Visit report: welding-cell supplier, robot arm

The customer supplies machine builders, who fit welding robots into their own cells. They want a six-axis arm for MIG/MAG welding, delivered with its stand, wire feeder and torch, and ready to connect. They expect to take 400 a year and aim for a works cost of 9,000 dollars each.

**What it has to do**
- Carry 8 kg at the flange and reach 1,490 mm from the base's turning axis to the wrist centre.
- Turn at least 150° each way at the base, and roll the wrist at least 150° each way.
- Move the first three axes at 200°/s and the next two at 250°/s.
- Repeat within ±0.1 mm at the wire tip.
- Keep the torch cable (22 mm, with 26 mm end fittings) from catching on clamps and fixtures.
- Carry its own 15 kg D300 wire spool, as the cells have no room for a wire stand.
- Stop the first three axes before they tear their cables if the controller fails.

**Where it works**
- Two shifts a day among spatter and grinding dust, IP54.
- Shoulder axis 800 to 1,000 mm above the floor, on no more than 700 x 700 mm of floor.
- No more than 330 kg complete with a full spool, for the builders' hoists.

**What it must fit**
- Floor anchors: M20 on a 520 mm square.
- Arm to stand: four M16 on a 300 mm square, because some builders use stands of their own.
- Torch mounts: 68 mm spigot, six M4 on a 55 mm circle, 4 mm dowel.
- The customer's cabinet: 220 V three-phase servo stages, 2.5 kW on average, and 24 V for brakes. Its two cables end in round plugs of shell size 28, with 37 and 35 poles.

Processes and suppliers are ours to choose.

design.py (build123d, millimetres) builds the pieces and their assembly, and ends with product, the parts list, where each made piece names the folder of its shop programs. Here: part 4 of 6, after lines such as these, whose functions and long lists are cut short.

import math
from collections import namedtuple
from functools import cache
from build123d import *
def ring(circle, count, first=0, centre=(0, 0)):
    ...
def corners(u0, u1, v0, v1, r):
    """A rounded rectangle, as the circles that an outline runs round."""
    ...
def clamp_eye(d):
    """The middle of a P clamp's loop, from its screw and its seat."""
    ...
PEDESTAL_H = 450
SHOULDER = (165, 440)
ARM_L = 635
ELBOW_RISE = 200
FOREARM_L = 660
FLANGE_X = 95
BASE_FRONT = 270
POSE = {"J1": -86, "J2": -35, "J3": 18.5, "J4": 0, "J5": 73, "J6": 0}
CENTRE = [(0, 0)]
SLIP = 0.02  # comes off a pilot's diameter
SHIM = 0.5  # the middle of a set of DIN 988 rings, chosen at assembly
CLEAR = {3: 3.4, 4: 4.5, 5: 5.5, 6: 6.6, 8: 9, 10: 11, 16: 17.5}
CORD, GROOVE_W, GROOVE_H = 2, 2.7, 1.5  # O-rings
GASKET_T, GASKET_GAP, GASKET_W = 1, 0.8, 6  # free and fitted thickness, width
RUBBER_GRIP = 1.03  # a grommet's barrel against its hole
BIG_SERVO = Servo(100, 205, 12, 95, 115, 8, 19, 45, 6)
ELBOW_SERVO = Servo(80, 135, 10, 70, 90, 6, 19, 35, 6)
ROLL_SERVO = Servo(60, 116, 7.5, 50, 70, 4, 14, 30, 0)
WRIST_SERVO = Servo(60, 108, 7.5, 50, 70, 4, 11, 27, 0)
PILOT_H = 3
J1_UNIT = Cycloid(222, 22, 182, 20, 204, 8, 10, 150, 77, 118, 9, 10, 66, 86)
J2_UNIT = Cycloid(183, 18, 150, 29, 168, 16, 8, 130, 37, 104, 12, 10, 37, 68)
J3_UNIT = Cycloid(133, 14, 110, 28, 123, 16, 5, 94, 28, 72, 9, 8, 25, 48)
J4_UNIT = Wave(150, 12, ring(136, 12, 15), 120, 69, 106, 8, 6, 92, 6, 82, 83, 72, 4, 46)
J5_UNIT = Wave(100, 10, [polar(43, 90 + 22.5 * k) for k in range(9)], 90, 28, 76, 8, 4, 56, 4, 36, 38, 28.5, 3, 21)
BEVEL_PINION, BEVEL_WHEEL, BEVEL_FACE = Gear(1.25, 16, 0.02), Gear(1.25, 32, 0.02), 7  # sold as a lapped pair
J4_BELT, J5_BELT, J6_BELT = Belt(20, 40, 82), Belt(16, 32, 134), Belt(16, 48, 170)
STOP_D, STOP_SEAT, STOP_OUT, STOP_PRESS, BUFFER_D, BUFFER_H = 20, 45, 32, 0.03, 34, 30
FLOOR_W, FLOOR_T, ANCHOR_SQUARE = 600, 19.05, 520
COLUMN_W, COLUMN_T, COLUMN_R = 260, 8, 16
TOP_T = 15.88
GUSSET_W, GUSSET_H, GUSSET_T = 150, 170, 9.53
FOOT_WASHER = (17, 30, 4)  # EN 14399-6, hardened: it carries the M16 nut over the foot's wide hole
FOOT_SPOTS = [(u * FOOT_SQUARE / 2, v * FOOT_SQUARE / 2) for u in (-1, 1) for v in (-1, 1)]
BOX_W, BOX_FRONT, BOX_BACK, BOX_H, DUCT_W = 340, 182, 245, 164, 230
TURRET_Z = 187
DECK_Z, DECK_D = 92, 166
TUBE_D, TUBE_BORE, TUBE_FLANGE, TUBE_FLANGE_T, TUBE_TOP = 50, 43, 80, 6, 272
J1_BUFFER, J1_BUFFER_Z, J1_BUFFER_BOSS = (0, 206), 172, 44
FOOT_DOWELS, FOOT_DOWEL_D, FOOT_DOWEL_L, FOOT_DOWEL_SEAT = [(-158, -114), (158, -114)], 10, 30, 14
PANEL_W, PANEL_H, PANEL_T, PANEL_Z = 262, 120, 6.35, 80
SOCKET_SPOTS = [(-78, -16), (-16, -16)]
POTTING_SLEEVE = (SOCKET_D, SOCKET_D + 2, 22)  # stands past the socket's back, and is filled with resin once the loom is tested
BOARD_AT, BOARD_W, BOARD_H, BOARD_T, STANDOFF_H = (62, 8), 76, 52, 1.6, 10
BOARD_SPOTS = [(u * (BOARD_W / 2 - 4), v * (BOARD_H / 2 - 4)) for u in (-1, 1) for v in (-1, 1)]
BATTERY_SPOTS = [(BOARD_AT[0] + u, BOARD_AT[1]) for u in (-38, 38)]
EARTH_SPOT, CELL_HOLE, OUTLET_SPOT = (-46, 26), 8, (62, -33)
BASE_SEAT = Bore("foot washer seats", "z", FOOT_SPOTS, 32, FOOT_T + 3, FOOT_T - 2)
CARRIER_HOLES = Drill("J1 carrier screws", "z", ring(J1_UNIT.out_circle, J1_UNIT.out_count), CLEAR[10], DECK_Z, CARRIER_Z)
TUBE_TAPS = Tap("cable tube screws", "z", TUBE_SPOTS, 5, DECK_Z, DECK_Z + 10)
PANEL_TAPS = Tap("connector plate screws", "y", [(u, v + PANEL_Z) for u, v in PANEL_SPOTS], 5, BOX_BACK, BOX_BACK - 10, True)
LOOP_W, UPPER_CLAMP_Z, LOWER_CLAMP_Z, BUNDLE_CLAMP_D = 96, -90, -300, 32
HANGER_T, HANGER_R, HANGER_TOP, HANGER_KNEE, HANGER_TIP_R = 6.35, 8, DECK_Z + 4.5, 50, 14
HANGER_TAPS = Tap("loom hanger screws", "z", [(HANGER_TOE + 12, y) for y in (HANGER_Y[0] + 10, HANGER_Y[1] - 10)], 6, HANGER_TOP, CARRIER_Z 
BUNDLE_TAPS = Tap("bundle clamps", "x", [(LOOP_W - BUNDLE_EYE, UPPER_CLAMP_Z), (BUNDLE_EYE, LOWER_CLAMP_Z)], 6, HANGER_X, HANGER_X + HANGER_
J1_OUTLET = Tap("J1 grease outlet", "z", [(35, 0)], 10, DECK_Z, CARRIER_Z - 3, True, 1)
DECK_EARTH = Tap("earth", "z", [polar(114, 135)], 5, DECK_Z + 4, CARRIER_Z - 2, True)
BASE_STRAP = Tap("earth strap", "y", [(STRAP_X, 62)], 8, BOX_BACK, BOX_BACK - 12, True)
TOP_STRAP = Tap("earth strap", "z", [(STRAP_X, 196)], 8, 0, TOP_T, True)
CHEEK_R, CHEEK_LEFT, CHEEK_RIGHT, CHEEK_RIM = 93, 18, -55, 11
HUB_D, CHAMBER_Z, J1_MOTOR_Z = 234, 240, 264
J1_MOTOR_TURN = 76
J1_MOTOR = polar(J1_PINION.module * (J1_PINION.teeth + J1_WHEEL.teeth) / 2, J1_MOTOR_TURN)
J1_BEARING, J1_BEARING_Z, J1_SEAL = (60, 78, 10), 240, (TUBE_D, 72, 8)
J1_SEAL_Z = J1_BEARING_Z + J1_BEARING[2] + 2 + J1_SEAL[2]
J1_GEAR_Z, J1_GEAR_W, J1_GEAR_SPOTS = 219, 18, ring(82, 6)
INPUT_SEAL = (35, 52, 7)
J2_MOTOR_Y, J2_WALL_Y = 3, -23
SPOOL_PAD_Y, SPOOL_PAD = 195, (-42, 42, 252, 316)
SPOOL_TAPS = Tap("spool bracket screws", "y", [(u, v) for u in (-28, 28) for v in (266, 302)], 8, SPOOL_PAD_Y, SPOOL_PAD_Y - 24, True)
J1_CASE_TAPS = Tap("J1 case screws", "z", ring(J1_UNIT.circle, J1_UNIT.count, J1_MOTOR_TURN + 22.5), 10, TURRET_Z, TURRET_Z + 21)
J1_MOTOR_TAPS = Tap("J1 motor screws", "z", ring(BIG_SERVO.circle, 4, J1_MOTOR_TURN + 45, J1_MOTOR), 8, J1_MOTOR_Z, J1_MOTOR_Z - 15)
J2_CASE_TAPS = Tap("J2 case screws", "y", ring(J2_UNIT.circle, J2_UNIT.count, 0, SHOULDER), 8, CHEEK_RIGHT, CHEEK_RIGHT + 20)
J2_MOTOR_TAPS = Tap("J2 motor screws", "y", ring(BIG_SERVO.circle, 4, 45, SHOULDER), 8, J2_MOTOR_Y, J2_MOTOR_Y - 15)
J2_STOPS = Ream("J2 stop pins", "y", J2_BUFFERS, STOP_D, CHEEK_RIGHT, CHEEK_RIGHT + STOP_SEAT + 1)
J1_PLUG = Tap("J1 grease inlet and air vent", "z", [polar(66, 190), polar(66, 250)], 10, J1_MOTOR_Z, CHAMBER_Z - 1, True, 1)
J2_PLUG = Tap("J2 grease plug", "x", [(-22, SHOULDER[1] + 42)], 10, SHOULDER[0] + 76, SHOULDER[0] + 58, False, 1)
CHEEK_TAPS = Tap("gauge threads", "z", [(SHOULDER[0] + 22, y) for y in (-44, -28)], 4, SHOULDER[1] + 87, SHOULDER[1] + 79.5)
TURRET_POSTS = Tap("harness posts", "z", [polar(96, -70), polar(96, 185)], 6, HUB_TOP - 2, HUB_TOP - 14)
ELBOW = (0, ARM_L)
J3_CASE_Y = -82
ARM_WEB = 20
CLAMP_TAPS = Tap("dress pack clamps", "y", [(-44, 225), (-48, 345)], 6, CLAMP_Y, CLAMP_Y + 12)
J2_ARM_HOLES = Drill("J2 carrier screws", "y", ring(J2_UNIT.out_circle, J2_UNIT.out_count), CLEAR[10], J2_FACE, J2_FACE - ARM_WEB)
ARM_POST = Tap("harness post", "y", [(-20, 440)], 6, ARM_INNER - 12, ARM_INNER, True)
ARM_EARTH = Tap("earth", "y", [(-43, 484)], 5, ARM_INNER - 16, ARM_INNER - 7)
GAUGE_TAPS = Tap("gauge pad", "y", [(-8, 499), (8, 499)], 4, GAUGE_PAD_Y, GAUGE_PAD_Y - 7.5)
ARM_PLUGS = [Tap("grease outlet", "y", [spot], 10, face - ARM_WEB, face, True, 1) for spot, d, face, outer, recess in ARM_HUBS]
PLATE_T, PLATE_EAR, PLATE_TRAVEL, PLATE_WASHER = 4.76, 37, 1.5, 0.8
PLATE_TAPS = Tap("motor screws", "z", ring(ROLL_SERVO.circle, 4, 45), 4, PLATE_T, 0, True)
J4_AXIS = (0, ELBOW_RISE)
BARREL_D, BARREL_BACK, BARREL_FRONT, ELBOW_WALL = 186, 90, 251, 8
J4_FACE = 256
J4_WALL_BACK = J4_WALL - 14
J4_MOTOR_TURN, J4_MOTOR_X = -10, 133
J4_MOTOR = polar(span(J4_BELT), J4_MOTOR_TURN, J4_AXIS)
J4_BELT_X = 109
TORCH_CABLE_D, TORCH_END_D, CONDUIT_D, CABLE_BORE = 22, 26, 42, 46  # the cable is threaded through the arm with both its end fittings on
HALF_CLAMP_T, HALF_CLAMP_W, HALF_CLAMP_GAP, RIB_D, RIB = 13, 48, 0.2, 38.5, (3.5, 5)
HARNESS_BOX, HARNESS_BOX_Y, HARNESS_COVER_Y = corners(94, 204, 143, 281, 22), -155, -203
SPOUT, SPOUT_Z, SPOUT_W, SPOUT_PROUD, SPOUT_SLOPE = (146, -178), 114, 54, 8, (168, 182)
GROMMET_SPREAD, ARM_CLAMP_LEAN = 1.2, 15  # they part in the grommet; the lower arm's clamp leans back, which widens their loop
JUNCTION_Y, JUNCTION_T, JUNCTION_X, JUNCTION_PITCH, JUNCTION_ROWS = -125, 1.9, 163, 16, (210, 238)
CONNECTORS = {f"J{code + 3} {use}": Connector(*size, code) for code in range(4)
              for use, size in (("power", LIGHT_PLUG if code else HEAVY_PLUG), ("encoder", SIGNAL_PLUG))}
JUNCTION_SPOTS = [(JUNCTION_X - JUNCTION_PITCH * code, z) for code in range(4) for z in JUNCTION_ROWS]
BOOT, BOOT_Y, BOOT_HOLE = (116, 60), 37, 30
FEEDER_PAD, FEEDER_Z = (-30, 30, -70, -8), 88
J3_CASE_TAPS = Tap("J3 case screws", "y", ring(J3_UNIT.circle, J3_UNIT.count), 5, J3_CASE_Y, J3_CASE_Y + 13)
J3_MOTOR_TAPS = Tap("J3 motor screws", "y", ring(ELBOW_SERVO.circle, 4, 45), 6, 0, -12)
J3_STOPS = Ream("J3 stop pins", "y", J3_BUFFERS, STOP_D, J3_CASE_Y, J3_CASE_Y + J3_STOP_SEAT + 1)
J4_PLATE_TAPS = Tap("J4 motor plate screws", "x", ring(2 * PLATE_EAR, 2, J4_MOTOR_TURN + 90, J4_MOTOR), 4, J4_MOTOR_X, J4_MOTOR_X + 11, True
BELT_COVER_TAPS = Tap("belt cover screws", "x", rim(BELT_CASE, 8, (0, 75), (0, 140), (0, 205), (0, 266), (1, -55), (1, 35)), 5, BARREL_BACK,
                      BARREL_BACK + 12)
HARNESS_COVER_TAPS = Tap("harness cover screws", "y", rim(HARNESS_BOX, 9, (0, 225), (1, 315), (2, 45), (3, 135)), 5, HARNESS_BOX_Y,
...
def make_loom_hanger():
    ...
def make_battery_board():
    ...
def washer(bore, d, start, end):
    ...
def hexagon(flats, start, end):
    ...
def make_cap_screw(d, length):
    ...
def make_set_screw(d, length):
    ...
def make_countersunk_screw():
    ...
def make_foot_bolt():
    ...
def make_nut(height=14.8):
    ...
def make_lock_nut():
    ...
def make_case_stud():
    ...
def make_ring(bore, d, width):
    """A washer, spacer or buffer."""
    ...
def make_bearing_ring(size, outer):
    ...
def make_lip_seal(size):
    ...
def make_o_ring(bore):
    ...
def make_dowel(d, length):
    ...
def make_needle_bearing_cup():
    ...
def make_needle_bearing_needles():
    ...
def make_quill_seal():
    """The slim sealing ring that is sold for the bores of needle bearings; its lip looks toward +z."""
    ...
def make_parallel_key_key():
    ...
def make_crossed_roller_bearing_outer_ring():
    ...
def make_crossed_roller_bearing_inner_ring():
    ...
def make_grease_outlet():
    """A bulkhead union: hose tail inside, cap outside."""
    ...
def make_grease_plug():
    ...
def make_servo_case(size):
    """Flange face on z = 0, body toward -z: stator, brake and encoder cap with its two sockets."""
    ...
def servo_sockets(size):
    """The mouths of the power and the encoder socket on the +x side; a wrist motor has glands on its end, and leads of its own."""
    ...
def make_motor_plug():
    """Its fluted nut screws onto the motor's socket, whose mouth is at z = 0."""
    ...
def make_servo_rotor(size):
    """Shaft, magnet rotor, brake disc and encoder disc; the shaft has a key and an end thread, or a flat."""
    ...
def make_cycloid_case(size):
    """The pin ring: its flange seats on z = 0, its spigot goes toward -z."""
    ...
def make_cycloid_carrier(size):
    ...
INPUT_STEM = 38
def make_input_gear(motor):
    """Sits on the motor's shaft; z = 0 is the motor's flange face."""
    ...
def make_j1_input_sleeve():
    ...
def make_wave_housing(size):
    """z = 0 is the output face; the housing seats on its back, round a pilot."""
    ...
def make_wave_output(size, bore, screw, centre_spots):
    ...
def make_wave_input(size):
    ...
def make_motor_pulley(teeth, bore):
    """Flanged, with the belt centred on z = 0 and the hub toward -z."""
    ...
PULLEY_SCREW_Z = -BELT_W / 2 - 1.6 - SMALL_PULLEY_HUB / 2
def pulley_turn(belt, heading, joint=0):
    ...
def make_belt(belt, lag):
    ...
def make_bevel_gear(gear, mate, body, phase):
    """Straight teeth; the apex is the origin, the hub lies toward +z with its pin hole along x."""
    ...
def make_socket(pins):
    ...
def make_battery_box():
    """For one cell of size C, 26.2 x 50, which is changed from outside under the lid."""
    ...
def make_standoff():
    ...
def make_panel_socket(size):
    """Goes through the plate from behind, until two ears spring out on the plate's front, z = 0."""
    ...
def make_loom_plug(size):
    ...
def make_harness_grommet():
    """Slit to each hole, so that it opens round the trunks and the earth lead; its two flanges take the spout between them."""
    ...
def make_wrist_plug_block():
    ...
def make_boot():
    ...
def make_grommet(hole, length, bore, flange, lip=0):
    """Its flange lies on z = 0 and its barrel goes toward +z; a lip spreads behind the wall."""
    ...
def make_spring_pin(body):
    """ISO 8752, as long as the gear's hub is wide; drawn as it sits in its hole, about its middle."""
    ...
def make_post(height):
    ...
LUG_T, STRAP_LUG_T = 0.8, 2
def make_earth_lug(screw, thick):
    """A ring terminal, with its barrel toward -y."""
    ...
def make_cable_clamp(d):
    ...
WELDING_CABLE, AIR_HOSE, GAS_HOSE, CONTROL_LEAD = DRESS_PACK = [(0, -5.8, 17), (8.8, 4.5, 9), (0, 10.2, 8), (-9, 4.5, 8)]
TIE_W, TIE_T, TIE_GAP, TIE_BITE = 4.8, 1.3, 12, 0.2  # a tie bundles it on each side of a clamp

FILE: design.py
def make_cable_tie():
    """Drawn tight, with its tail cut off."""
    bundle, top = [(u, v, d / 2) for u, v, d in DRESS_PACK], GAS_HOSE[1] + GAS_HOSE[2] / 2
    with BuildPart() as part:
        add(prism("y", bundle, -TIE_W / 2, TIE_W / 2, inset=TIE_BITE - TIE_T))
        add(prism("y", bundle, -TIE_W / 2, TIE_W / 2, inset=TIE_BITE), mode=SUB)
        add(prism("z", square(7, 8, 1), top, top + 6))
    return part.part


def make_spiral_tie():
    """Drawn tight round the four leads, which lie on z = 0, and round the wall under them; its head is behind the wall."""
    half, back = 2 * WRIST_LEAD_D - TIE_BITE, -SPIRAL_WALL - 0.15
    loop = [*corners(-half, half, back, 0, 0.1)[:2], *[(way * 1.5 * WRIST_LEAD_D, WRIST_LEAD_D / 2, WRIST_LEAD_D / 2 - TIE_BITE) for way in (1, -1)]]
    with BuildPart() as part:
        add(prism("y", loop, -TIE_W / 2, TIE_W / 2, inset=-TIE_T))
        add(prism("y", loop, -TIE_W / 2, TIE_W / 2), mode=SUB)
        add(prism("z", square(7, 8, 1), back - 0.5, back - 6))
    return part.part


TORCH_FACE = MOUNT_FRONT + TORCH_FLANGE_T


def make_torch_body():
    """Spigot, flange and shock sensor."""
    with BuildPart() as part:
        add(turned([(TORCH_END_D, MOUNT_FRONT - 8), (SPIGOT_D - 2, MOUNT_FRONT - 8), (SPIGOT_D - 0.05, MOUNT_FRONT - 7), (SPIGOT_D - 0.05, MOUNT_FRONT),
                    (TORCH_FLANGE_D, MOUNT_FRONT), (TORCH_FLANGE_D, TORCH_FACE), (SENSOR_D, TORCH_FACE), (SENSOR_D, SENSOR_END), (0, SENSOR_END),
                    (0, 150), (TORCH_END_D, 150)]))
        holes("z", TORCH_SPOTS, CLEAR[5], MOUNT_FRONT, TORCH_FACE)
        holes("z", [TORCH_DOWEL], DOWEL_D + SLIP, MOUNT_FRONT, TORCH_FACE)
    return part.part


def make_torch_boot():
    """Covers the sensor and the flange's screws; its small end grips the sensor."""
    outside = [(84, 0), (86, 4), (86, 13), (82, 15), (84, 19), (80, 27), (70, 30), (70, 38), (64, 41), (64, 49), (58, 52), (56, 66)]
    inside = [(SENSOR_D / RUBBER_GRIP, 66), (SENSOR_D / RUBBER_GRIP, 58), (56, 47), (62, 37), (63, 28), (75, 22), (77, 0)]
    with BuildPart() as part:
        add(turned([(d, TORCH_FACE + level) for d, level in outside + inside]))
    return part.part


def make_torch_neck_nut():
    with BuildPart() as part:
        add(turned([(0, SENSOR_END), (46, SENSOR_END), (44, NECK_START - 20), (38, NECK_START - 18), (32, NECK_START), (NECK_D, NECK_START),
                    (NECK_D, NECK_START - 30), (0, NECK_START - 30)]))
        holes("z", ring(53, 8), 12, SENSOR_END + 4, NECK_START - 18)  # flutes for the hand
    return part.part


NECK_END = Pos(NECK_R, 0, NECK_BEND_X) * Rot(0, NECK_BEND, 0) * Pos(-NECK_R, 0, NECK_TIP)


def make_torch_neck():
    with BuildPart() as part:
        with BuildLine(Plane.XZ) as path:
            Line((0, NECK_START - 30), (0, NECK_BEND_X))
            CenterArc((NECK_R, NECK_BEND_X), NECK_R, 180, -NECK_BEND)
        with BuildSketch(Plane.XY.offset(NECK_START - 30)):
            Circle(NECK_D / 2)
            Circle(2, mode=SUB)
        sweep(path=path.line)
        add(turned([(4, -NECK_TIP), (NECK_D, -NECK_TIP), (NECK_D, -8), (26, -6), (26, 0), (12, 0), (12, 45), (7, 48), (7, NOZZLE_L - 4),
                    (4, NOZZLE_L - 2)]).moved(NECK_END))
    return part.part


def make_torch_nozzle():
    with BuildPart() as part:
        add(turned([(12, 0), (25, 0), (25, 14), (23, 15), (23, 52), (18, NOZZLE_L), (15, NOZZLE_L), (19, 52), (19, 20), (12, 20)]))
    return part.part


def make_feeder_body():  # a bought unit
    with BuildPart() as part:
        add(prism("z", corners(-330, -62, CHANNEL_Y - 48, CHANNEL_Y + 48, 8), FEEDER_BASE, FEEDER_BASE + 22))
        add(prism("y", [(-372, 150, 14), (-232, 124, 12), (-138, 126, 12), (-140, 252, 12), (-372, 250, 14)], -58, 52, 0, 5))
        add(prism("y", corners(UNION_X[0], -140, 240, 330, 8), -40, 36, 0, 5))  # gas valve
        add(prism("y", corners(-150, -75, 236, 290, 12), -38, 18, 0, 5))  # terminals
        add(prism("x", corners(-32, 26, 240, 326, 8), *UNION_X[1:]))
        add(prism("y", corners(-140, -70, 112, 246, 10), -44, 20, 0, 4))
        add(rod("x", (8, 220), 84, -370, -462, 0, 10))  # motor and encoder
        holes("y", DRIVE_SPOTS, 5, 20, 8)
        for x, way in zip(UNION_X, UNION_WAYS):
            holes("x", [(y, UNION_Z) for y in FEEDER_PORTS], 10, x, x - 9 * way)
        holes("z", FEEDER_SPOTS, 8, FEEDER_BASE, FEEDER_BASE + 14)
    return part.part


def make_feeder_drive():
    """Drive rolls, pressure knob and the torch's socket."""
    with BuildPart() as part:
        add(turned([(TORCH_END_D, -14), (46, -14), (46, -44), (54, -46), (54, -70), (0, -70), (0, -40), (TORCH_END_D, -40)], "x", J4_AXIS))
        add(prism("y", corners(-126, -66, 140, 236, 14), 20, 32, 0, 2))
        add(block(-70, -66, -10, 26, 185, 215))
        add([rod("y", (-98, z), 38, 32, 48, 0, 2) for z in (160, 200)])
        add(rod("x", (66, 228), 28, -112, -196, 0, 3))
        add(block(-124, -112, 30, 66, 220, 234))
        holes("y", DRIVE_SPOTS, CLEAR[5], 20, 32)
    return part.part


def make_hose_union():
    with BuildPart() as part:
        add(turned([(5, -8), (10, -8), (10, 10), (14, 10), (14, 22), (5, 22)]))
        add(hexagon(14, 0, 8) - rod("z", (0, 0), 5, 0, 8))
    return part.part


SPINDLE_Y = SPOOL_PLATE_OUT + GUARD_T


def make_spool_spindle():
    with BuildPart() as part:
        add(turned([(0, SPOOL_PAD_Y - 20), (16, SPOOL_PAD_Y - 20), (16, SPINDLE_Y), (70, SPINDLE_Y), (70, SPINDLE_Y + 8), (24, SPINDLE_Y + 8),
                    (24, 300), (36, 300), (36, 310), (0, 310)]))
    return part.part


def make_spool_hub():
    """Turns on the spindle against its drag brake; a pin drives the spool."""
    top = SPOOL_Y + SPOOL_W
    with BuildPart() as part:
        add(turned([(24.1, SPINDLE_Y + 8), (104, SPINDLE_Y + 8), (104, SPOOL_Y), (SPOOL_BORE - 0.4, SPOOL_Y), (SPOOL_BORE - 0.4, top - 4),
                    (50, top - 4), (50, top + 14), (38, top + 14), (38, 300), (24.1, 300)]))
        add(rod("z", (44.5, 0), 9, SPOOL_Y, SPOOL_Y + 12))
    return part.part


def make_hub_nut():
    with BuildPart() as part:
        add(turned([(50, 0), (78, 0), (78, 12), (72, 18), (0, 18), (0, 15), (50, 15)]))
        holes("z", ring(82, 10, 9), 11, -1, 19)
    return part.part


def make_spool():
    r, half = SPOOL_D, SPOOL_W / 2
    side = [(SPOOL_BORE, half), (66, half), (66, 3), (196, 3), (196, half), (r, half), (r, half - 5), (206, half - 5)]
    with BuildPart() as part:
        add(turned(side + [(d, -z) for d, z in side[::-1]]))
        add([block(30, 99, -2, 2, 1 - half, half - 1).rotate(Axis.Z, 60 * k + 30) for k in range(6)])
        add(rod("z", (44.5, 0), 24, -half, half - 1))
        holes("z", [(44.5, 0)], 10, -half, half)
        holes("z", ring(146, 5, 36), 38, -3, 3)
        holes("z", ring(SPOOL_D - 24, 4, 18), 6, -half, half)  # take the wire's end
    return part.part


def make_wire_coil():
    with BuildPart() as part:
        add(washer(206, 284, 5 - SPOOL_W / 2, SPOOL_W / 2 - 5))
    return part.part


def make_spool_guard():
    d, middle, top = SPOOL_D + 30, SPOOL_Y + SPOOL_W / 2, SPOOL_Y + SPOOL_W + 4
    with BuildPart() as part:
        add(turned([(CLEAR[16], SPOOL_PLATE_OUT), (d - 24, SPOOL_PLATE_OUT), (d, SPOOL_PLATE_OUT + 12), (d, top), (d - 2 * GUARD_T, top),
                    (d - 2 * GUARD_T, SPINDLE_Y + 11), (d - 26, SPINDLE_Y), (CLEAR[16], SPINDLE_Y)]))
        add(block(-170, -130, -110, -20, middle - WIRE_SLOT_W / 2, middle + WIRE_SLOT_W / 2), mode=SUB)  # the wire's way out
    return part.part


def make_conduit_coupling():
    with BuildPart() as part:
        add(turned([(4, -22), (16, -22), (16, 0), (22, 0), (22, 22), (18, 24), (18, 52), (24, 54), (24, 70), (21, 72), (21, 106), (13, 106), (13, 80),
                    (4, 80)]))
        add(hexagon(24, 0, 9) - rod("z", (0, 0), 4, 0, 9))
    return part.part


BASE = Pos(0, 0, PEDESTAL_H)
TURRET = BASE * Rot(0, 0, BASE_FRONT + POSE["J1"])
ARM = TURRET * Pos(SHOULDER[0], 0, SHOULDER[1]) * Rot(0, POSE["J2"], 0)
HEAD = ARM * Pos(0, 0, ARM_L) * Rot(0, POSE["J3"], 0)
FOREARM = HEAD * Pos(0, 0, ELBOW_RISE) * Rot(POSE["J4"], 0, 0)
HAND = FOREARM * Pos(FOREARM_L, 0, 0) * Rot(0, POSE["J5"], 0)
TOOL = HAND * Rot(POSE["J6"], 0, 0)
O = (0, 0)

J5_HEADING, J6_HEADING = [math.degrees(math.atan2(-z, FOREARM_L - x)) for x, z in (J5_MOTOR, J6_MOTOR)]
J4_HEADING = J4_MOTOR_TURN + 180
PANEL = BASE * at("y", (0, PANEL_Z), BOX_BACK + GASKET_GAP + PANEL_T, -1)
BELT_LID, HARNESS_LID = HEAD * at("x", J4_AXIS, -GASKET_GAP), HEAD * Pos(0, -GASKET_GAP, 0)
BOARD = PANEL * Pos(*BOARD_AT, PANEL_T + STANDOFF_H)
J1_CASE = TURRET * at("z", O, TURRET_Z, -1, J1_MOTOR_TURN + 22.5)
J1_CARRIER = BASE * at("z", O, TURRET_Z, -1)
J1_INPUT = TURRET * at("z", O, 0, 1, J1_MOTOR_TURN)
J1_SERVO = TURRET * at("z", J1_MOTOR, J1_MOTOR_Z, -1, J1_MOTOR_TURN + 90)
J1_ROTOR = TURRET * at("z", J1_MOTOR, J1_MOTOR_Z, -1, J1_MOTOR_TURN)
J2_CASE = TURRET * at("y", SHOULDER, CHEEK_RIGHT, -1)
J2_CARRIER = ARM * at("y", O, CHEEK_RIGHT, -1)
J2_SERVO = TURRET * at("y", SHOULDER, J2_MOTOR_Y, -1, 180)
J3_CASE = HEAD * at("y", O, J3_CASE_Y, -1)
J3_CARRIER = ARM * at("y", ELBOW, J3_CASE_Y, -1)
J3_SERVO = HEAD * at("y", O, 0, -1, 90)
J4_CASE = HEAD * at("x", J4_AXIS, J4_FACE)
J4_LINE = HEAD * at("x", J4_AXIS, 0)
J4_OUT = FOREARM * at("x", O, 0)
J4_SERVO = HEAD * at("x", J4_MOTOR, J4_MOTOR_X, -1, J4_MOTOR_TURN - 90)
J4_PLATE = HEAD * at("x", J4_MOTOR, J4_MOTOR_X, -1, J4_MOTOR_TURN)
J4_ROTOR = HEAD * at("x", J4_MOTOR, J4_MOTOR_X, -1, pulley_turn(J4_BELT, J4_HEADING))
J5_LINE = FOREARM * at("y", WRIST, 0)
J5_OUT = HAND * at("y", O, 0)
J5_SERVO, J6_SERVO = FOREARM * at("y", J5_MOTOR, J5_MOTOR_Y, -1), FOREARM * at("y", J6_MOTOR, J6_MOTOR_Y, -1)
J5_ROTOR = FOREARM * at("y", J5_MOTOR, J5_MOTOR_Y, -1, pulley_turn(J5_BELT, J5_HEADING))
J6_ROTOR = FOREARM * at("y", J6_MOTOR, J6_MOTOR_Y, -1, pulley_turn(J6_BELT, J6_HEADING, POSE["J5"]))
SMALL_PULLEYS = [J4_ROTOR * Pos(0, 0, J4_MOTOR_X - J4_BELT_X), J5_ROTOR * Pos(0, 0, J5_MOTOR_Y - J5_BELT_Y),
                 J6_ROTOR * Pos(0, 0, J6_MOTOR_Y - J6_BELT_Y)]
SHAFT_LINE = J5_OUT
SMALL_BEVEL = HAND * at("y", O, PINION_AXIS[0], -1)
PINION_LINE = HAND * at("x", PINION_AXIS, 0)
LARGE_BEVEL = PINION_LINE
J6_LINE, J6_OUT = HAND * at("x", O, 0), TOOL * at("x", O, 0)
TORCH = TOOL * at("x", O, 0, 1, -90)
SPOOL_LINE = TURRET * at("y", SPOOL, 0)


def up(place, level, turned_over=False):
    return place * Pos(0, 0, level) * Rot(180 * turned_over, 0, 0)


def on(place, spots, level, way=1):
    """Places for screws on a round piece or plate."""
    return [place * at("z", spot, level, way) for spot in spots]


def into(frame, cut, grip):
    """Places for the screws that go into a tapped pattern through a grip."""
    way = sign(cut.start - cut.end)
    return [frame * at(cut.axis, spot, cut.start + way * grip, way) for spot in cut.spots]


def sideways(place, level, r, turn=0):
    """The place of a set screw or cross pin, at radius r."""
    return place * Rot(0, 0, turn) * at("x", (0, level), r)


BUFFER_PLACES = [BASE * at("z", J1_BUFFER, J1_BUFFER_Z), *into(TURRET, J2_STOPS, 0), *into(HEAD, J3_STOPS, 0)]
PLUG_PLACES = [place for frame, cuts in ((TURRET, [J1_PLUG, J2_PLUG]), (HEAD, [J3_PLUG]), (ARM, ARM_PLUGS), (HAND, J6_PLUGS))
               for cut in cuts for place in into(frame, cut, 0)]
PLATE_PLACES = into(HEAD, J4_PLATE_TAPS, PLATE_T) + into(FOREARM, J5_PLATE_TAPS, PLATE_T) + into(FOREARM, J6_PLATE_TAPS, PLATE_T)
J2_WASHERS = on(J2_CARRIER, J2_ARM_HOLES.spots, J2_UNIT.face + ARM_WEB)
J3_WASHERS = on(J3_CARRIER, ring(J3_UNIT.out_circle, J3_UNIT.out_count), J3_UNIT.face + ARM_WEB)
# the harness is clamped on both sides of J1, in the lower arm between J2 and J3, in the harness box and in the forearm
LOW_POST, HIGH_POST, WRIST_CLAMP_D, LEAD_CLAMP_D, CLAMP_D = 15, 60, 13, 25, 30
POST_PLACES = [place * Rot(0, 0, turn) for place, turn in zip(into(TURRET, TURRET_POSTS, 0) + into(ARM, ARM_POST, 0), (180, 90, 180 + ARM_CLAMP_LEAN))]
TURRET_CLAMP, LEAD_CLAMP, ARM_CLAMP = [up(place, height) for place, height in zip(POST_PLACES, (HIGH_POST, HIGH_POST, LOW_POST))]
BUNDLE_CLAMPS = [place * Rot(0, 0, turn) for place, turn in zip(into(BASE, BUNDLE_TAPS, 0), (0, 180))]
SPIRAL_TIES = [sideways(line, SPIRAL_X, d / 2, angle) * Rot(over, 0, 90)
               for line, d, angle, over in ((J4_LINE, LEAD_CASE_BORE, SPIRAL_START, 180), (J4_OUT, LEAD_DRUM_D, SPIRAL_END, 0))]
LID_WASHERS = on(J4_LINE, LEAD_CASE_SPOTS, LID_BACK, -1)
FOREARM_CLAMP = into(FOREARM, FOREARM_CLAMP_TAP, 0)[0] * Rot(0, 0, 90)
TRUNK_SEAT = into(HEAD, TRUNK_POST, 0)[0] * Rot(0, 0, 180)
TRUNK_CLAMP = up(TRUNK_SEAT, LOW_POST)
# the latches of the two rows look away from each other
JUNCTION_PLACES = [HEAD * at("y", spot, JUNCTION_Y - JUNCTION_T, -1, 180 * (spot[1] == JUNCTION_ROWS[0])) for spot in JUNCTION_SPOTS]
CLAMP_PLACES = [place * Rot(0, 0, 180) for place in into(ARM, CLAMP_TAPS, 0)] + [ARM_CLAMP, TURRET_CLAMP]
# earth lugs lie on serrated washers, on bare metal: connector plate, base, lower arm and elbow; and the strap's two ends
EARTH_PLACES = [PANEL * at("z", EARTH_SPOT, PANEL_T), into(BASE, DECK_EARTH, 0)[0], into(ARM, ARM_EARTH, 0)[0], into(HEAD, ELBOW_EARTH, 0)[0]]
STRAP_PLACES = [into(BASE, BASE_STRAP, 0)[0] * Rot(0, 0, 180), into(up(BASE, -TOP_T), TOP_STRAP, 0)[0]]
UNION_PLACES = [HEAD * at("x", (y, UNION_Z), x, way) for x, way in zip(UNION_X, UNION_WAYS) for y in FEEDER_PORTS] + into(BASE, J1_OUTLET, 0)
HALF_CLAMP_PLACES = [HAND * at("x", O, WRIST_SEAT_X, -1, turn) for turn in WRIST_TURNS] + [FOREARM * at("x", O, HOOD_X, 1, turn) for turn in HOOD_TURNS]
BUSH_WASHERS = on(BELT_LID, REAR_BUSH_CUTS[0].spots, REAR_BUSH.start, -1)
POWER_PLUGS, ENCODER_PLUGS = [[servo * mouth for servo in (J1_SERVO, J2_SERVO)] for mouth in servo_sockets(BIG_SERVO)]
TIE_PLACES = [place * Pos(clamp_eye(CLAMP_D)[0], way * TIE_GAP, clamp_eye(CLAMP_D)[1]) for place in CLAMP_PLACES[:2] for way in (1, -1)]
BELT_SERVOS = (J4_SERVO, J5_SERVO, J6_SERVO)
# ISO 4762, class 12.9: thread, length, places
SCREWS = {
    "J1 carrier screw": (10, 35, on(BASE, CARRIER_HOLES.spots, DECK_Z, -1)),
    "Cable tube screw": (5, 14, into(BASE, TUBE_TAPS, TUBE_FLANGE_T)),
    "Loom hanger screw, thread lock": (6, 16, into(BASE, HANGER_TAPS, HANGER_T)),
    "Connector plate screw": (5, 16, into(BASE, PANEL_TAPS, PANEL_T + GASKET_GAP)),
    "Socket screw": (3, 8, on(PANEL, SOCKET_SCREWS + BATTERY_SPOTS, -3, -1)),
    "Board screw": (3, 6, on(BOARD, BOARD_SPOTS, BOARD_T)),
    "Earth screw": (5, 8, [up(place, 1 + LUG_T) for place in EARTH_PLACES]),
    "Strap screw": (8, 12, [up(place, 1 + STRAP_LUG_T) for place in STRAP_PLACES]),
    "J1 case screw": (10, 40, into(TURRET, J1_CASE_TAPS, J1_UNIT.thick)),
    "Centre gear screw, thread lock": (5, 20, on(J1_INPUT, J1_GEAR_SPOTS, J1_GEAR_TOP - 6)),
    "Pinion screw, thread lock": (6, 16, on(J1_ROTOR, CENTRE, J1_MOTOR_Z - MOTOR_PINION.start + 2)),
    "J1 motor screw": (8, 25, into(TURRET, J1_MOTOR_TAPS, BIG_SERVO.flange)),
    "J2 motor screw": (8, 25, into(TURRET, J2_MOTOR_TAPS, BIG_SERVO.flange)),
    "J2 case screw": (8, 35, into(TURRET, J2_CASE_TAPS, J2_UNIT.thick)),
    "Input gear screw, thread lock": (6, 50, [up(J2_SERVO, BIG_SERVO.reach + INPUT_STEM), up(J3_SERVO, ELBOW_SERVO.reach + INPUT_STEM)]),
    "J2 carrier screw": (10, 40, [up(place, 2) for place in J2_WASHERS]),
    "J3 carrier screw": (8, 35, [up(place, 1.6) for place in J3_WASHERS]),
    "Clamp screw": (6, 12, [up(place, 2) for place in (*CLAMP_PLACES, LEAD_CLAMP, *BUNDLE_CLAMPS, FOREARM_CLAMP, TRUNK_CLAMP)]),
    "Gauge screw": (4, 6, into(ARM, GAUGE_TAPS, 0) + into(TURRET, CHEEK_TAPS, 0)),  # keep spatter out of the mastering gauge's threads
    "J3 case screw": (5, 25, into(HEAD, J3_CASE_TAPS, J3_UNIT.thick)),
    "J3 motor screw": (6, 20, into(HEAD, J3_MOTOR_TAPS, ELBOW_SERVO.flange)),

    "J4 housing screw": (6, 25, on(J4_LINE, ring(J4_UNIT.circle, J4_UNIT.count, 22.5), J4_WALL_BACK, -1)),
    "J4 output screw": (5, 25, into(FOREARM, J4_OUTPUT_TAPS, J4_UNIT.thick)),
    "J4 pulley screw, thread lock": (4, 12, on(J4_LINE, J4_PULLEY_CUTS[0].spots, J4_INPUT - 6, -1)),
    "Guard tube screw, thread lock": (3, 10, on(J4_OUT, GUARD_SPOTS, GUARD_FRONT)),
    "Lead drum screw, thread lock": (3, 10, [place for cut in DRUM_TAPS for place in into(J4_OUT, cut, 0)]),
    "Belt motor screw": (4, 12, [place for servo in BELT_SERVOS for place in on(servo, PLATE_TAPS.spots, -ROLL_SERVO.flange, -1)]),
    "Motor plate screw": (4, 12, [up(place, PLATE_WASHER) for place in PLATE_PLACES]),
    "Belt cover screw": (5, 20, into(HEAD, BELT_COVER_TAPS, BELT_COVER.seat + GASKET_GAP)),
    "Tube bush screw, thread lock": (4, 14, [up(place, PLATE_WASHER) for place in BUSH_WASHERS]),
    "Conduit clamp screw, thread lock": (4, 20, into(HAND, WRIST_CLAMP_TAPS, HALF_CLAMP_T) + into(FOREARM, HOOD_TAPS, HALF_CLAMP_T)),
    "Junction screw": (4, 10, into(HEAD, JUNCTION_TAPS, JUNCTION_T)),
    "Plug block screw": (4, 30, into(FOREARM, WRIST_PLUG_TAPS, WRIST_PLUGS_H)),
    "Drive plate screw": (5, 20, [HEAD * at("y", spot, 32) for spot in DRIVE_SPOTS]),
    "Harness cover screw": (5, 20, into(HEAD, HARNESS_COVER_TAPS, HARNESS_COVER.seat + GASKET_GAP)),
    "Forearm cover screw": (4, 16, into(FOREARM, BEAM_COVER_TAPS, BEAM_COVER.seat + GASKET_GAP)),
    "J5 housing screw": (4, 12, on(J5_LINE, ring(J5_UNIT.circle, J5_UNIT.count, 22.5), J5_WEB - 6, -1)),
    "J5 pulley screw, thread lock": (3, 12, on(J5_LINE, J5_PULLEY_CUTS[0].spots, J5_INPUT - 7, -1)),
    "J6 pulley screw, thread lock": (3, 8, on(SHAFT_LINE, CENTRE, J6_PULLEY_SEAT - 1.2, -1)),
    "J5 output screw": (4, 20, on(J5_OUT, J5_UNIT.out_spots, WRIST_SCREW_Y)),
    "J6 gear screw, thread lock": (3, 20, on(J6_OUT, J6_GEAR_SPOTS, J6_GEAR_X, -1)),
    "Retainer screw": (4, 35, on(J6_LINE, RETAINER_TAPS.spots, RETAINER_SEAT)),
    "Torch mount screw": (4, 16, on(J6_OUT, FLANGE_SPOTS, MOUNT_SEAT + PLATE_WASHER)),
    "Torch screw": (5, 16, on(J6_OUT, TORCH_SPOTS, TORCH_FACE)),
    "Feeder bracket screw, thread lock": (8, 20, into(HEAD, FEEDER_TAPS, CHANNEL_T)),
    "Feeder screw, thread lock": (8, 16, on(HEAD, FEEDER_SPOTS, FEEDER_Z, -1)),
    "Spool bracket screw, thread lock": (8, 25, into(TURRET, SPOOL_TAPS, ARM_PLATE_T)),
}


def on_junction(name, make):
    return JUNCTION_PLACES[list(CONNECTORS).index(name)] * make(CONNECTORS[name])


def screws(name):
    d, length, places = SCREWS[name]
    return [place * make_cap_screw(d, length) for place in places]


if __name__ == "__main__":
    gusset, foot_bolt, foot_washer, nut, standoff = make_gusset(), make_foot_bolt(), make_ring(*FOOT_WASHER), make_nut(), make_standoff()
    big_case, big_rotor, wrist_case, wrist_rotor = make_servo_case(BIG_SERVO), make_servo_rotor(BIG_SERVO), make_servo_case(WRIST_SERVO), make_servo_rotor(WRIST_SERVO)
    motor_plate, wrist_pulley, input_seal, plug = make_motor_plate(), make_motor_pulley(J5_BELT.small,
            WRIST_SERVO.shaft), make_lip_seal(INPUT_SEAL), make_grease_plug()
    union, stop_pin, j3_stop_pin, buffer = make_hose_union(), make_stop_pin(), make_j3_stop_pin(), make_ring(STOP_D - 0.4, BUFFER_D, BUFFER_H)
    clamp, countersunk = make_cable_clamp(CLAMP_D), make_countersunk_screw()
    dowel, foot_dowel = make_dowel(DOWEL_D, DOWEL_L), make_dowel(FOOT_DOWEL_D, FOOT_DOWEL_L)
    high_post, sealing_ring, plate_washer, guide_bush = make_post(HIGH_POST), make_ring(10.2, 13.5, 1), make_ring(4.3, 9,
            PLATE_WASHER), make_guide_bush()
    tube_grommet, conduit_clamp, low_post = make_grommet(TUBE_BORE, 40, TUBE_BORE - 3, 52), make_conduit_clamp(), make_post(LOW_POST)
    j2_washer, j3_washer, insert = make_ring(10.5, 20, 2), make_ring(8.4, 16, 1.6), make_ring(5, INSERT_D, INSERT_L)
    earth_washer, earth_lug = make_ring(5.3, 10, 1), make_earth_lug(5, LUG_T)
    strap_washer, strap_lug = make_ring(8.4, 15, 1), make_earth_lug(8, STRAP_LUG_T)
    motor_plug, cable_tie, spiral_tie = make_motor_plug(), make_cable_tie(), make_spiral_tie()
    bundle_clamp, long_post, lid_washer = make_cable_clamp(BUNDLE_CLAMP_D), make_post(LONG_POST), make_ring(6.4, 12, 1.6)
    case_stud, lock_nut, potting_sleeve = make_case_stud(), make_lock_nut(), make_ring(*POTTING_SLEEVE)
    needle_cup, needles = make_needle_bearing_cup(), make_needle_bearing_needles()
    assembly = Compound(children=[
        Pos(0, 0, 0) * make_floor_plate(),  # Floor plate-1
        Pos(0, 0, FLOOR_T) * make_column(),  # Column-1
        *[Rot(0, 0, 90 * k) * at("y", (COLUMN_W / 2, FLOOR_T), GUSSET_T / 2, -1) * gusset for k in range(4)],  # Gusset
        up(BASE, -TOP_T) * make_top_plate(),  # Top plate-1
        *[place * foot_dowel for place in on(BASE, FOOT_DOWELS, -FOOT_DOWEL_SEAT)],  # Foot dowel
        BASE * make_base(),  # Base-1
        *[place * foot_bolt for place in on(BASE, FOOT_SPOTS, -TOP_T, -1)],  # Foot bolt
        *[place * foot_washer for place in on(BASE, FOOT_SPOTS, BASE_SEAT.end)],  # Foot washer
        *[place * nut for place in on(BASE, FOOT_SPOTS, BASE_SEAT.end + FOOT_WASHER[2])],  # Foot nut
        PANEL * make_connector_plate(),  # Connector plate-1
        up(PANEL, PANEL_T + GASKET_GAP - GASKET_T) * make_connector_plate_gasket(),  # Connector plate gasket-1
        PANEL * at("z", SOCKET_SPOTS[0], 0, -1) * make_socket(37),  # Power socket-1
        PANEL * at("z", SOCKET_SPOTS[1], 0, -1) * make_socket(35),  # Signal socket-1
        *[place * potting_sleeve for place in on(PANEL, SOCKET_SPOTS, PANEL_T)],  # Potting sleeve
        PANEL * at("z", BOARD_AT, 0, -1) * make_battery_box(),  # Battery box-1
        *[place * standoff for place in on(PANEL, STANDOFF_SPOTS, PANEL_T)],  # Standoff
        PANEL * at("z", BOARD_AT, PANEL_T, -1) * make_grommet(CELL_HOLE, PANEL_T - 1.5, 4, 12),  # Battery lead grommet-1
        BOARD * make_battery_board(),  # Battery board-1
        PANEL * at("z", OUTLET_SPOT, 0, -1) * make_grease_outlet(),  # Grease outlet-1
        *[place * earth_washer for place in EARTH_PLACES],  # Earth lock washer
        *[up(place, 1) * earth_lug for place in EARTH_PLACES],  # Earth lug
        *[place * strap_washer for place in STRAP_PLACES],  # Strap lock washer
        *[up(place, 1) * strap_lug for place in STRAP_PLACES],  # Strap lug
        *[place * tube_grommet for place in (up(BASE, TUBE_TOP, True), up(BASE, CABLE_TUBE.start))],  # Tube grommet
        BASE * make_loom_hanger(),  # Loom hanger-1
        *[place * high_post for place in POST_PLACES[:2]],  # Turret post
        *[place * low_post for place in (POST_PLACES[2], TRUNK_SEAT)],  # Arm post
        *[place * long_post for place in into(HEAD, ELBOW_POST, 0)],  # Elbow post
        FOREARM_CLAMP * make_cable_clamp(WRIST_CLAMP_D),  # Wrist lead clamp-1
        *[place * bundle_clamp for place in BUNDLE_CLAMPS],  # Bundle clamp
        LEAD_CLAMP * make_cable_clamp(LEAD_CLAMP_D),  # Lead clamp-1
        BASE * make_cable_tube(),  # J1 cable tube-1
        up(BASE, TUBE_RING_Z) * make_o_ring(TUBE_D - 2 * GROOVE_H),  # Cable tube O-ring-1
        *[place * stop_pin for place in BUFFER_PLACES[:3]],  # Stop pin
        *[place * j3_stop_pin for place in BUFFER_PLACES[3:]],  # J3 stop pin
        *[place * buffer for place in BUFFER_PLACES],  # Stop buffer
        J1_CARRIER * make_cycloid_carrier(J1_UNIT),  # J1 reducer carrier-1
        J1_CASE * make_cycloid_case(J1_UNIT),  # J1 reducer case-1
        J1_INPUT * make_j1_input_sleeve(),  # J1 reducer input sleeve-1
        up(J1_CASE, -7 - GROOVE_W / 2) * make_o_ring(J1_UNIT.spigot - 2 * GROOVE_H),  # J1 case O-ring-1
        up(J1_CARRIER, J1_UNIT.face - GROOVE_H / 2) * make_o_ring(J1_UNIT.ring),  # J1 carrier O-ring-1
        J1_INPUT * make_centre_gear(),  # J1 centre gear-1
        up(J1_INPUT, J1_BEARING_Z) * make_bearing_ring(J1_BEARING, False),  # Centre gear bearing inner ring-1
        up(J1_INPUT, J1_BEARING_Z) * make_bearing_ring(J1_BEARING, True),  # Centre gear bearing outer ring-1
        TURRET * make_turret(),  # Turret-1
        up(TURRET, J1_SEAL_Z, True) * make_lip_seal(J1_SEAL),  # Cable tube seal-1
        *[place * sealing_ring for place in PLUG_PLACES],  # Sealing ring
        *[up(place, 1) * plug for place in PLUG_PLACES],  # Grease plug
        *[place * big_case for place in (J1_SERVO, J2_SERVO)],  # Main motor stator
        *[place * big_rotor for place in (J1_ROTOR, J2_SERVO)],  # Main motor rotor
        *[place * motor_plug for place in POWER_PLUGS],  # Motor power plug
        *[place * motor_plug for place in ENCODER_PLUGS],  # Motor encoder plug
        TURRET * at("z", J1_MOTOR, 0, 1, J1_MOTOR_TURN) * make_j1_pinion(),  # J1 pinion-1
        up(J1_ROTOR, J1_MOTOR_Z - MOTOR_PINION.start) * make_ring(6.6, 22, 2),  # Pinion washer-1
        *[up(place, level) * input_seal for place, level in ((J2_SERVO, 16 - INPUT_SEAL[2]), (J3_SERVO, 16 - INPUT_SEAL[2]), (J1_SERVO, PILOT_H))],  # Input seal
        J2_CASE * make_cycloid_case(J2_UNIT),  # J2 reducer case-1
        J2_CARRIER * make_cycloid_carrier(J2_UNIT),  # J2 reducer carrier-1
        J2_SERVO * make_input_gear(BIG_SERVO),  # J2 reducer input gear-1
        up(J2_CASE, -7 - GROOVE_W / 2) * make_o_ring(J2_UNIT.spigot - 2 * GROOVE_H),  # J2 case O-ring-1
        up(J2_CARRIER, J2_UNIT.face - GROOVE_H / 2) * make_o_ring(J2_UNIT.ring),  # J2 carrier O-ring-1
        ARM * make_lower_arm(),  # Lower arm-1
        *[place * j2_washer for place in J2_WASHERS],  # J2 carrier washer
        *[place * j3_washer for place in J3_WASHERS],  # J3 carrier washer
        *[place * clamp for place in (*CLAMP_PLACES, TRUNK_CLAMP)],  # Cable clamp
        *[place * cable_tie for place in TIE_PLACES],  # Cable tie
        J3_CASE * make_cycloid_case(J3_UNIT),  # J3 reducer case-1
        J3_CARRIER * make_cycloid_carrier(J3_UNIT),  # J3 reducer carrier-1
        J3_SERVO * make_input_gear(ELBOW_SERVO),  # J3 reducer input gear-1
        up(J3_CASE, -7 - GROOVE_W / 2) * make_o_ring(J3_UNIT.spigot - 2 * GROOVE_H),  # J3 case O-ring-1
        up(J3_CARRIER, J3_UNIT.face - GROOVE_H / 2) * make_o_ring(J3_UNIT.ring),  # J3 carrier O-ring-1
        J3_SERVO * make_servo_case(ELBOW_SERVO),  # J3 motor stator-1
        J3_SERVO * make_servo_rotor(ELBOW_SERVO),  # J3 motor rotor-1
        HEAD * make_elbow_housing(),  # Elbow housing-1
        *[place * make_set_screw(8, 10) for place in into(HEAD, J4_BLANKS, -2)],  # Blanking screw, thread lock
        HEAD * at("x", O, BARREL_BACK - GASKET_T) * make_belt_cover_gasket(),  # Belt cover gasket-1
        HEAD * Pos(-GASKET_GAP, 0, 0) * make_belt_cover(),  # Belt cover-1
        HEAD * at("y", O, HARNESS_BOX_Y, -1) * make_harness_cover_gasket(),  # Harness cover gasket-1
        HARNESS_LID * make_harness_cover(),  # Harness cover-1
        HARNESS_LID * at("z", SPOUT, SPOUT_Z) * make_harness_grommet(),  # Harness grommet-1
        HEAD * at("y", O, JUNCTION_Y, -1) * make_junction_plate(),  # Junction plate-1
        on_junction("J3 power", make_panel_socket),  # J3 power socket-1
        on_junction("J3 power", make_loom_plug),  # J3 power plug-1
        on_junction("J3 encoder", make_panel_socket),  # J3 encoder socket-1
        on_junction("J3 encoder", make_loom_plug),  # J3 encoder plug-1
        on_junction("J4 power", make_panel_socket),  # J4 power socket-1
        on_junction("J4 power", make_loom_plug),  # J4 power plug-1
        on_junction("J4 encoder", make_panel_socket),  # J4 encoder socket-1
        on_junction("J4 encoder", make_loom_plug),  # J4 encoder plug-1
        on_junction("J5 power", make_panel_socket),  # J5 power socket-1
        on_junction("J5 power", make_loom_plug),  # J5 power plug-1
        on_junction("J5 encoder", make_panel_socket),  # J5 encoder socket-1
        on_junction("J5 encoder", make_loom_plug),  # J5 encoder plug-1
        on_junction("J6 power", make_panel_socket),  # J6 power socket-1
        on_junction("J6 power", make_loom_plug),  # J6 power plug-1
        on_junction("J6 encoder", make_panel_socket),  # J6 encoder socket-1
        on_junction("J6 encoder", make_loom_plug),  # J6 encoder plug-1
        J4_LINE * make_torch_tube(),  # Torch cable tube-1
        BELT_LID * make_rear_tube_bush(),  # Rear tube bush-1
        *[place * plate_washer for place in BUSH_WASHERS],  # Tube bush washer
        J4_OUT * make_front_tube_bush(),  # Front tube bush-1
        HEAD * at("y", BOOT, BOOT_Y) * make_boot(),  # Cable boot-1
        J4_CASE * make_wave_housing(J4_UNIT),  # J4 reducer housing-1
        up(J4_OUT, J4_FACE) * make_wave_output(J4_UNIT, J4_UNIT.bore, CLEAR[5], GUARD_SPOTS),  # J4 reducer output-1
        J4_CASE * make_wave_input(J4_UNIT),  # J4 reducer input shaft-1
        J4_LINE * make_j4_pulley(),  # J4 pulley-1
        J4_OUT * make_guard_tube(),  # J4 guard tube-1
        J4_OUT * make_lead_drum(),  # Lead drum-1
        J4_LINE * make_lead_case(),  # Lead case-1
        up(J4_LINE, LID_BACK) * make_lead_case_lid(),  # Lead case lid-1
        *[place * lid_washer for place in LID_WASHERS],  # Lead case washer
        *[place * case_stud for place in on(J4_LINE, LEAD_CASE_SPOTS, LEAD_CASE_FRONT + CASE_STUD_IN - CASE_STUD_L, -1)],  # Lead case stud, thread lock
        *[up(place, 1.6) * lock_nut for place in LID_WASHERS],  # Lead case lock nut
        *[place * spiral_tie for place in SPIRAL_TIES],  # Spiral cable tie
        J4_SERVO * make_servo_case(ROLL_SERVO),  # J4 motor stator-1
        J4_ROTOR * make_servo_rotor(ROLL_SERVO),  # J4 motor rotor-1
        J4_PLATE * make_j4_motor_plate(),  # J4 motor plate-1
        *[place * motor_plate for place in (J5_SERVO, J6_SERVO)],  # Motor plate
        *[place * plate_washer for place in PLATE_PLACES],  # Motor plate washer
        SMALL_PULLEYS[0] * make_motor_pulley(J4_BELT.small, ROLL_SERVO.shaft),  # J4 motor pulley-1
        *[place * wrist_pulley for place in SMALL_PULLEYS[1:]],  # Wrist motor pulley
        *[sideways(place, PULLEY_SCREW_Z, motor.shaft / 2 - FLAT_DEPTH + 5) * make_set_screw(4, 5) for place, motor in zip(SMALL_PULLEYS, (ROLL_SERVO, WRIST_SERVO, WRIST_SERVO))],  # Pulley set screw, thread lock
        HEAD * at("x", J4_MOTOR, J4_BELT_X, 1, J4_HEADING) * make_belt(J4_BELT, J4_HEADING),  # J4 belt-1
        FOREARM * make_forearm(),  # Forearm-1
        FOREARM * make_wrist_plug_block(),  # Wrist plug block-1
        FOREARM * at("y", O, BEAM_FACE, -1) * make_forearm_cover_gasket(),  # Forearm cover gasket-1
        FOREARM * Pos(0, -GASKET_GAP, 0) * make_forearm_cover(),  # Forearm cover-1
        *[place * wrist_case for place in (J5_SERVO, J6_SERVO)],  # Wrist motor stator

        *[place * wrist_rotor for place in (J5_ROTOR, J6_ROTOR)],  # Wrist motor rotor
        FOREARM * at("y", J5_MOTOR, J5_BELT_Y, -1, J5_HEADING) * make_belt(J5_BELT, J5_HEADING),  # J5 belt-1
        FOREARM * at("y", J6_MOTOR, J6_BELT_Y, -1, J6_HEADING) * make_belt(J6_BELT, J6_HEADING + POSE["J5"]),  # J6 belt-1
        up(J5_LINE, J5_FACE) * make_wave_housing(J5_UNIT),  # J5 reducer housing-1
        up(J5_OUT, J5_FACE) * make_wave_output(J5_UNIT, QUILL_D, 4, QUILL_SPOTS),  # J5 reducer output-1
        up(J5_LINE, J5_FACE) * make_wave_input(J5_UNIT),  # J5 reducer input shaft-1
        J5_LINE * make_j5_pulley(),  # J5 pulley-1
        J5_OUT * make_quill(),  # Quill-1
        *[place * countersunk for place in on(J5_OUT, QUILL_SPOTS, QUILL_FACE)],  # Quill screw, thread lock
        SHAFT_LINE * make_transfer_shaft(),  # J6 transfer shaft-1
        *[up(SHAFT_LINE, level) * needle_cup for level in NEEDLES_Y],  # Needle bearing cup
        *[up(SHAFT_LINE, level) * needles for level in NEEDLES_Y],  # Needle bearing needles
        up(SHAFT_LINE, QUILL_END) * make_quill_seal(),  # Quill seal-1
        up(SHAFT_LINE, QUILL_FACE) * make_ring(PIN_GUARD, 24, SHIM),  # Bevel pinion shim-1
        up(SHAFT_LINE, QUILL_FACE + SHIM) * make_ring(PINION_BODY.hub + 0.2, 24, THRUST_T),  # Thrust washer-1
        up(SHAFT_LINE, QUILL_END - THRUST_T) * make_ring(NEEDLE_BEARING_BORE + 0.2, QUILL_D, THRUST_T),  # Pulley thrust washer-1
        up(SHAFT_LINE, PULLEY_SHOULDER) * make_ring(NEEDLE_BEARING_BORE + 0.1, 18, SHIM),  # Pulley shim-1
        SHAFT_LINE * Rot(0, 0, 180) * make_j6_pulley(),  # J6 pulley-1
        SHAFT_LINE * at("x", (0, SHAFT_KEY_Y), -KEY_SEAT, -1, 90) * make_parallel_key_key(),  # Pulley key-1
        up(SHAFT_LINE, J6_PULLEY_SEAT, True) * make_ring(3.2, 15, 1.2),  # Pulley washer-1
        SMALL_BEVEL * make_bevel_gear(BEVEL_PINION, BEVEL_WHEEL, PINION_BODY, 0),  # Bevel pinion-1
        sideways(SMALL_BEVEL, PINION_BODY.pin_at, 0) * make_spring_pin(PINION_BODY),  # Bevel pinion pin-1
        LARGE_BEVEL * make_bevel_gear(BEVEL_WHEEL, BEVEL_PINION, WHEEL_BODY, 0.5),  # Bevel wheel-1
        sideways(LARGE_BEVEL, WHEEL_BODY.pin_at, 0) * make_spring_pin(WHEEL_BODY),  # Bevel wheel pin-1
        up(PINION_LINE, REAR_BEARING_X - SHIM) * make_ring(20, REAR_BEARING[1] - 0.1, SHIM),  # Rear bearing shim-1
        up(PINION_LINE, REAR_BEARING_X) * make_bearing_ring(REAR_BEARING, False),  # Rear bearing inner ring-1
        up(PINION_LINE, REAR_BEARING_X) * make_bearing_ring(REAR_BEARING, True),  # Rear bearing outer ring-1
        up(PINION_LINE, WRIST_FACE) * make_bearing_ring(FRONT_BEARING, False),  # Front bearing inner ring-1
        up(PINION_LINE, WRIST_FACE) * make_bearing_ring(FRONT_BEARING, True),  # Front bearing outer ring-1
        up(PINION_LINE, WRIST_FACE + FRONT_BEARING[2]) * make_ring(13.2, FRONT_BEARING[1] - 0.1, SHIM),  # Front bearing shim-1
        PINION_LINE * make_j6_pinion_shaft(),  # J6 pinion shaft-1
        HAND * make_wrist_housing(),  # Wrist housing-1
        *[place * conduit_clamp for place in HALF_CLAMP_PLACES],  # Conduit clamp
        HAND * make_j6_bearing_housing(),  # J6 bearing housing-1
        *[place * dowel for place in on(J6_LINE, DOWEL_SPOTS, WRIST_FACE - DOWEL_L / 2)],  # Wrist dowel
        J6_LINE * make_j6_retainer(),  # J6 retainer-1
        up(J6_LINE, J6_BEARING_X) * make_crossed_roller_bearing_outer_ring(),  # J6 bearing outer ring-1
        up(J6_OUT, J6_BEARING_X) * make_crossed_roller_bearing_inner_ring(),  # J6 bearing inner ring-1
        up(J6_LINE, GEAR_ROOM_X - 8) * make_lip_seal(J6_REAR_SEAL),  # J6 rear seal-1
        up(J6_LINE, RETAINER_FRONT, True) * make_lip_seal(J6_FRONT_SEAL),  # J6 front seal-1
        J6_OUT * make_j6_gear(),  # J6 gear-1
        J6_OUT * make_tool_flange(),  # Tool flange-1
        J6_OUT * make_torch_mount(),  # Torch mount-1
        *[J6_OUT * at("z", spot, level - DOWEL_L / 2) * dowel for spot, level in ((FLANGE_DOWEL, FLANGE_X), (TORCH_DOWEL, MOUNT_FRONT))],  # Torch dowel
        *[place * insert for place in on(J6_OUT, TORCH_SPOTS, MOUNT_FRONT, -1)],  # Torch insert
        *[place * plate_washer for place in on(J6_OUT, FLANGE_SPOTS, MOUNT_SEAT)],  # Torch mount washer
        J6_OUT * make_torch_body(),  # Torch body-1
        J6_OUT * make_torch_boot(),  # Torch boot-1
        TORCH * make_torch_neck_nut(),  # Torch neck nut-1
        TORCH * make_torch_neck(),  # Torch neck-1
        TORCH * NECK_END * make_torch_nozzle(),  # Torch nozzle-1
        HEAD * make_feeder_bracket(),  # Feeder bracket-1
        HEAD * make_feeder_body(),  # Feeder body-1
        HEAD * make_feeder_drive(),  # Feeder drive-1
        *[place * union for place in UNION_PLACES],  # Hose union
        TURRET * make_spool_bracket(),  # Spool bracket-1
        SPOOL_LINE * make_spool_guard(),  # Spool guard-1
        SPOOL_LINE * make_spool_spindle(),  # Spool spindle-1
        up(SPOOL_LINE, SPOOL_PAD_Y, True) * nut,  # Spindle nut, thread lock-1
        SPOOL_LINE * make_spool_hub(),  # Spool hub-1
        up(SPOOL_LINE, SPOOL_Y + SPOOL_W / 2) * make_spool(),  # Spool-1
        up(SPOOL_LINE, SPOOL_Y + SPOOL_W / 2) * make_wire_coil(),  # Wire coil-1
        up(SPOOL_LINE, SPOOL_Y + SPOOL_W) * make_hub_nut(),  # Hub nut-1
        *[TURRET * at("z", GUIDE, level, way) * guide_bush for level, way in ((GUIDE_Z, 1), (GUIDE_Z - ARM_PLATE_T, -1))],  # Guide bush
        TURRET * at("z", GUIDE, GUIDE_Z + GUIDE_BUSH_T) * make_conduit_coupling(),  # Conduit coupling-1
        TURRET * at("z", GUIDE, GUIDE_Z - ARM_PLATE_T - GUIDE_BUSH_T, -1) * make_nut(8),  # Coupling nut-1
        *screws("J1 carrier screw"),  # J1 carrier screw
        *screws("Cable tube screw"),  # Cable tube screw
        *screws("Loom hanger screw, thread lock"),  # Loom hanger screw, thread lock
        *screws("Connector plate screw"),  # Connector plate screw
        *screws("Socket screw"),  # Socket screw
        *screws("Board screw"),  # Board screw
        *screws("Earth screw"),  # Earth screw
        *screws("Strap screw"),  # Strap screw
        *screws("J1 case screw"),  # J1 case screw
        *screws("Centre gear screw, thread lock"),  # Centre gear screw, thread lock
        *screws("Pinion screw, thread lock"),  # Pinion screw, thread lock
        *screws("J1 motor screw"),  # J1 motor screw
        *screws("J2 motor screw"),  # J2 motor screw
        *screws("J2 case screw"),  # J2 case screw
        *screws("Input gear screw, thread lock"),  # Input gear screw, thread lock
        *screws("J2 carrier screw"),  # J2 carrier screw
        *screws("J3 carrier screw"),  # J3 carrier screw
        *screws("Clamp screw"),  # Clamp screw
        *screws("Gauge screw"),  # Gauge screw
        *screws("J3 case screw"),  # J3 case screw
        *screws("J3 motor screw"),  # J3 motor screw
        *screws("J4 housing screw"),  # J4 housing screw
        *screws("J4 output screw"),  # J4 output screw
        *screws("J4 pulley screw, thread lock"),  # J4 pulley screw, thread lock
        *screws("Guard tube screw, thread lock"),  # Guard tube screw, thread lock
        *screws("Lead drum screw, thread lock"),  # Lead drum screw, thread lock
        *screws("Belt motor screw"),  # Belt motor screw
        *screws("Motor plate screw"),  # Motor plate screw
        *screws("Belt cover screw"),  # Belt cover screw
        *screws("Tube bush screw, thread lock"),  # Tube bush screw, thread lock
        *screws("Conduit clamp screw, thread lock"),  # Conduit clamp screw, thread lock
        *screws("Junction screw"),  # Junction screw
        *screws("Plug block screw"),  # Plug block screw
        *screws("Drive plate screw"),  # Drive plate screw
        *screws("Harness cover screw"),  # Harness cover screw
        *screws("Forearm cover screw"),  # Forearm cover screw
        *screws("J5 housing screw"),  # J5 housing screw
        *screws("J5 pulley screw, thread lock"),  # J5 pulley screw, thread lock
        *screws("J6 pulley screw, thread lock"),  # J6 pulley screw, thread lock
        *screws("J5 output screw"),  # J5 output screw
        *screws("J6 gear screw, thread lock"),  # J6 gear screw, thread lock
        *screws("Retainer screw"),  # Retainer screw
        *screws("Torch mount screw"),  # Torch mount screw
        *screws("Torch screw"),  # Torch screw
        *screws("Feeder bracket screw, thread lock"),  # Feeder bracket screw, thread lock
        *screws("Feeder screw, thread lock"),  # Feeder screw, thread lock
        *screws("Spool bracket screw, thread lock"),  # Spool bracket screw, thread lock
    ])

    # ============================================================ the product
    YELLOW, BLACK, SATIN, PALE, EARTH = "#eda600 paint", "#161616 paint", "#1c1c1c plastic", "#d9d6cc plastic", "#9db52a plastic"
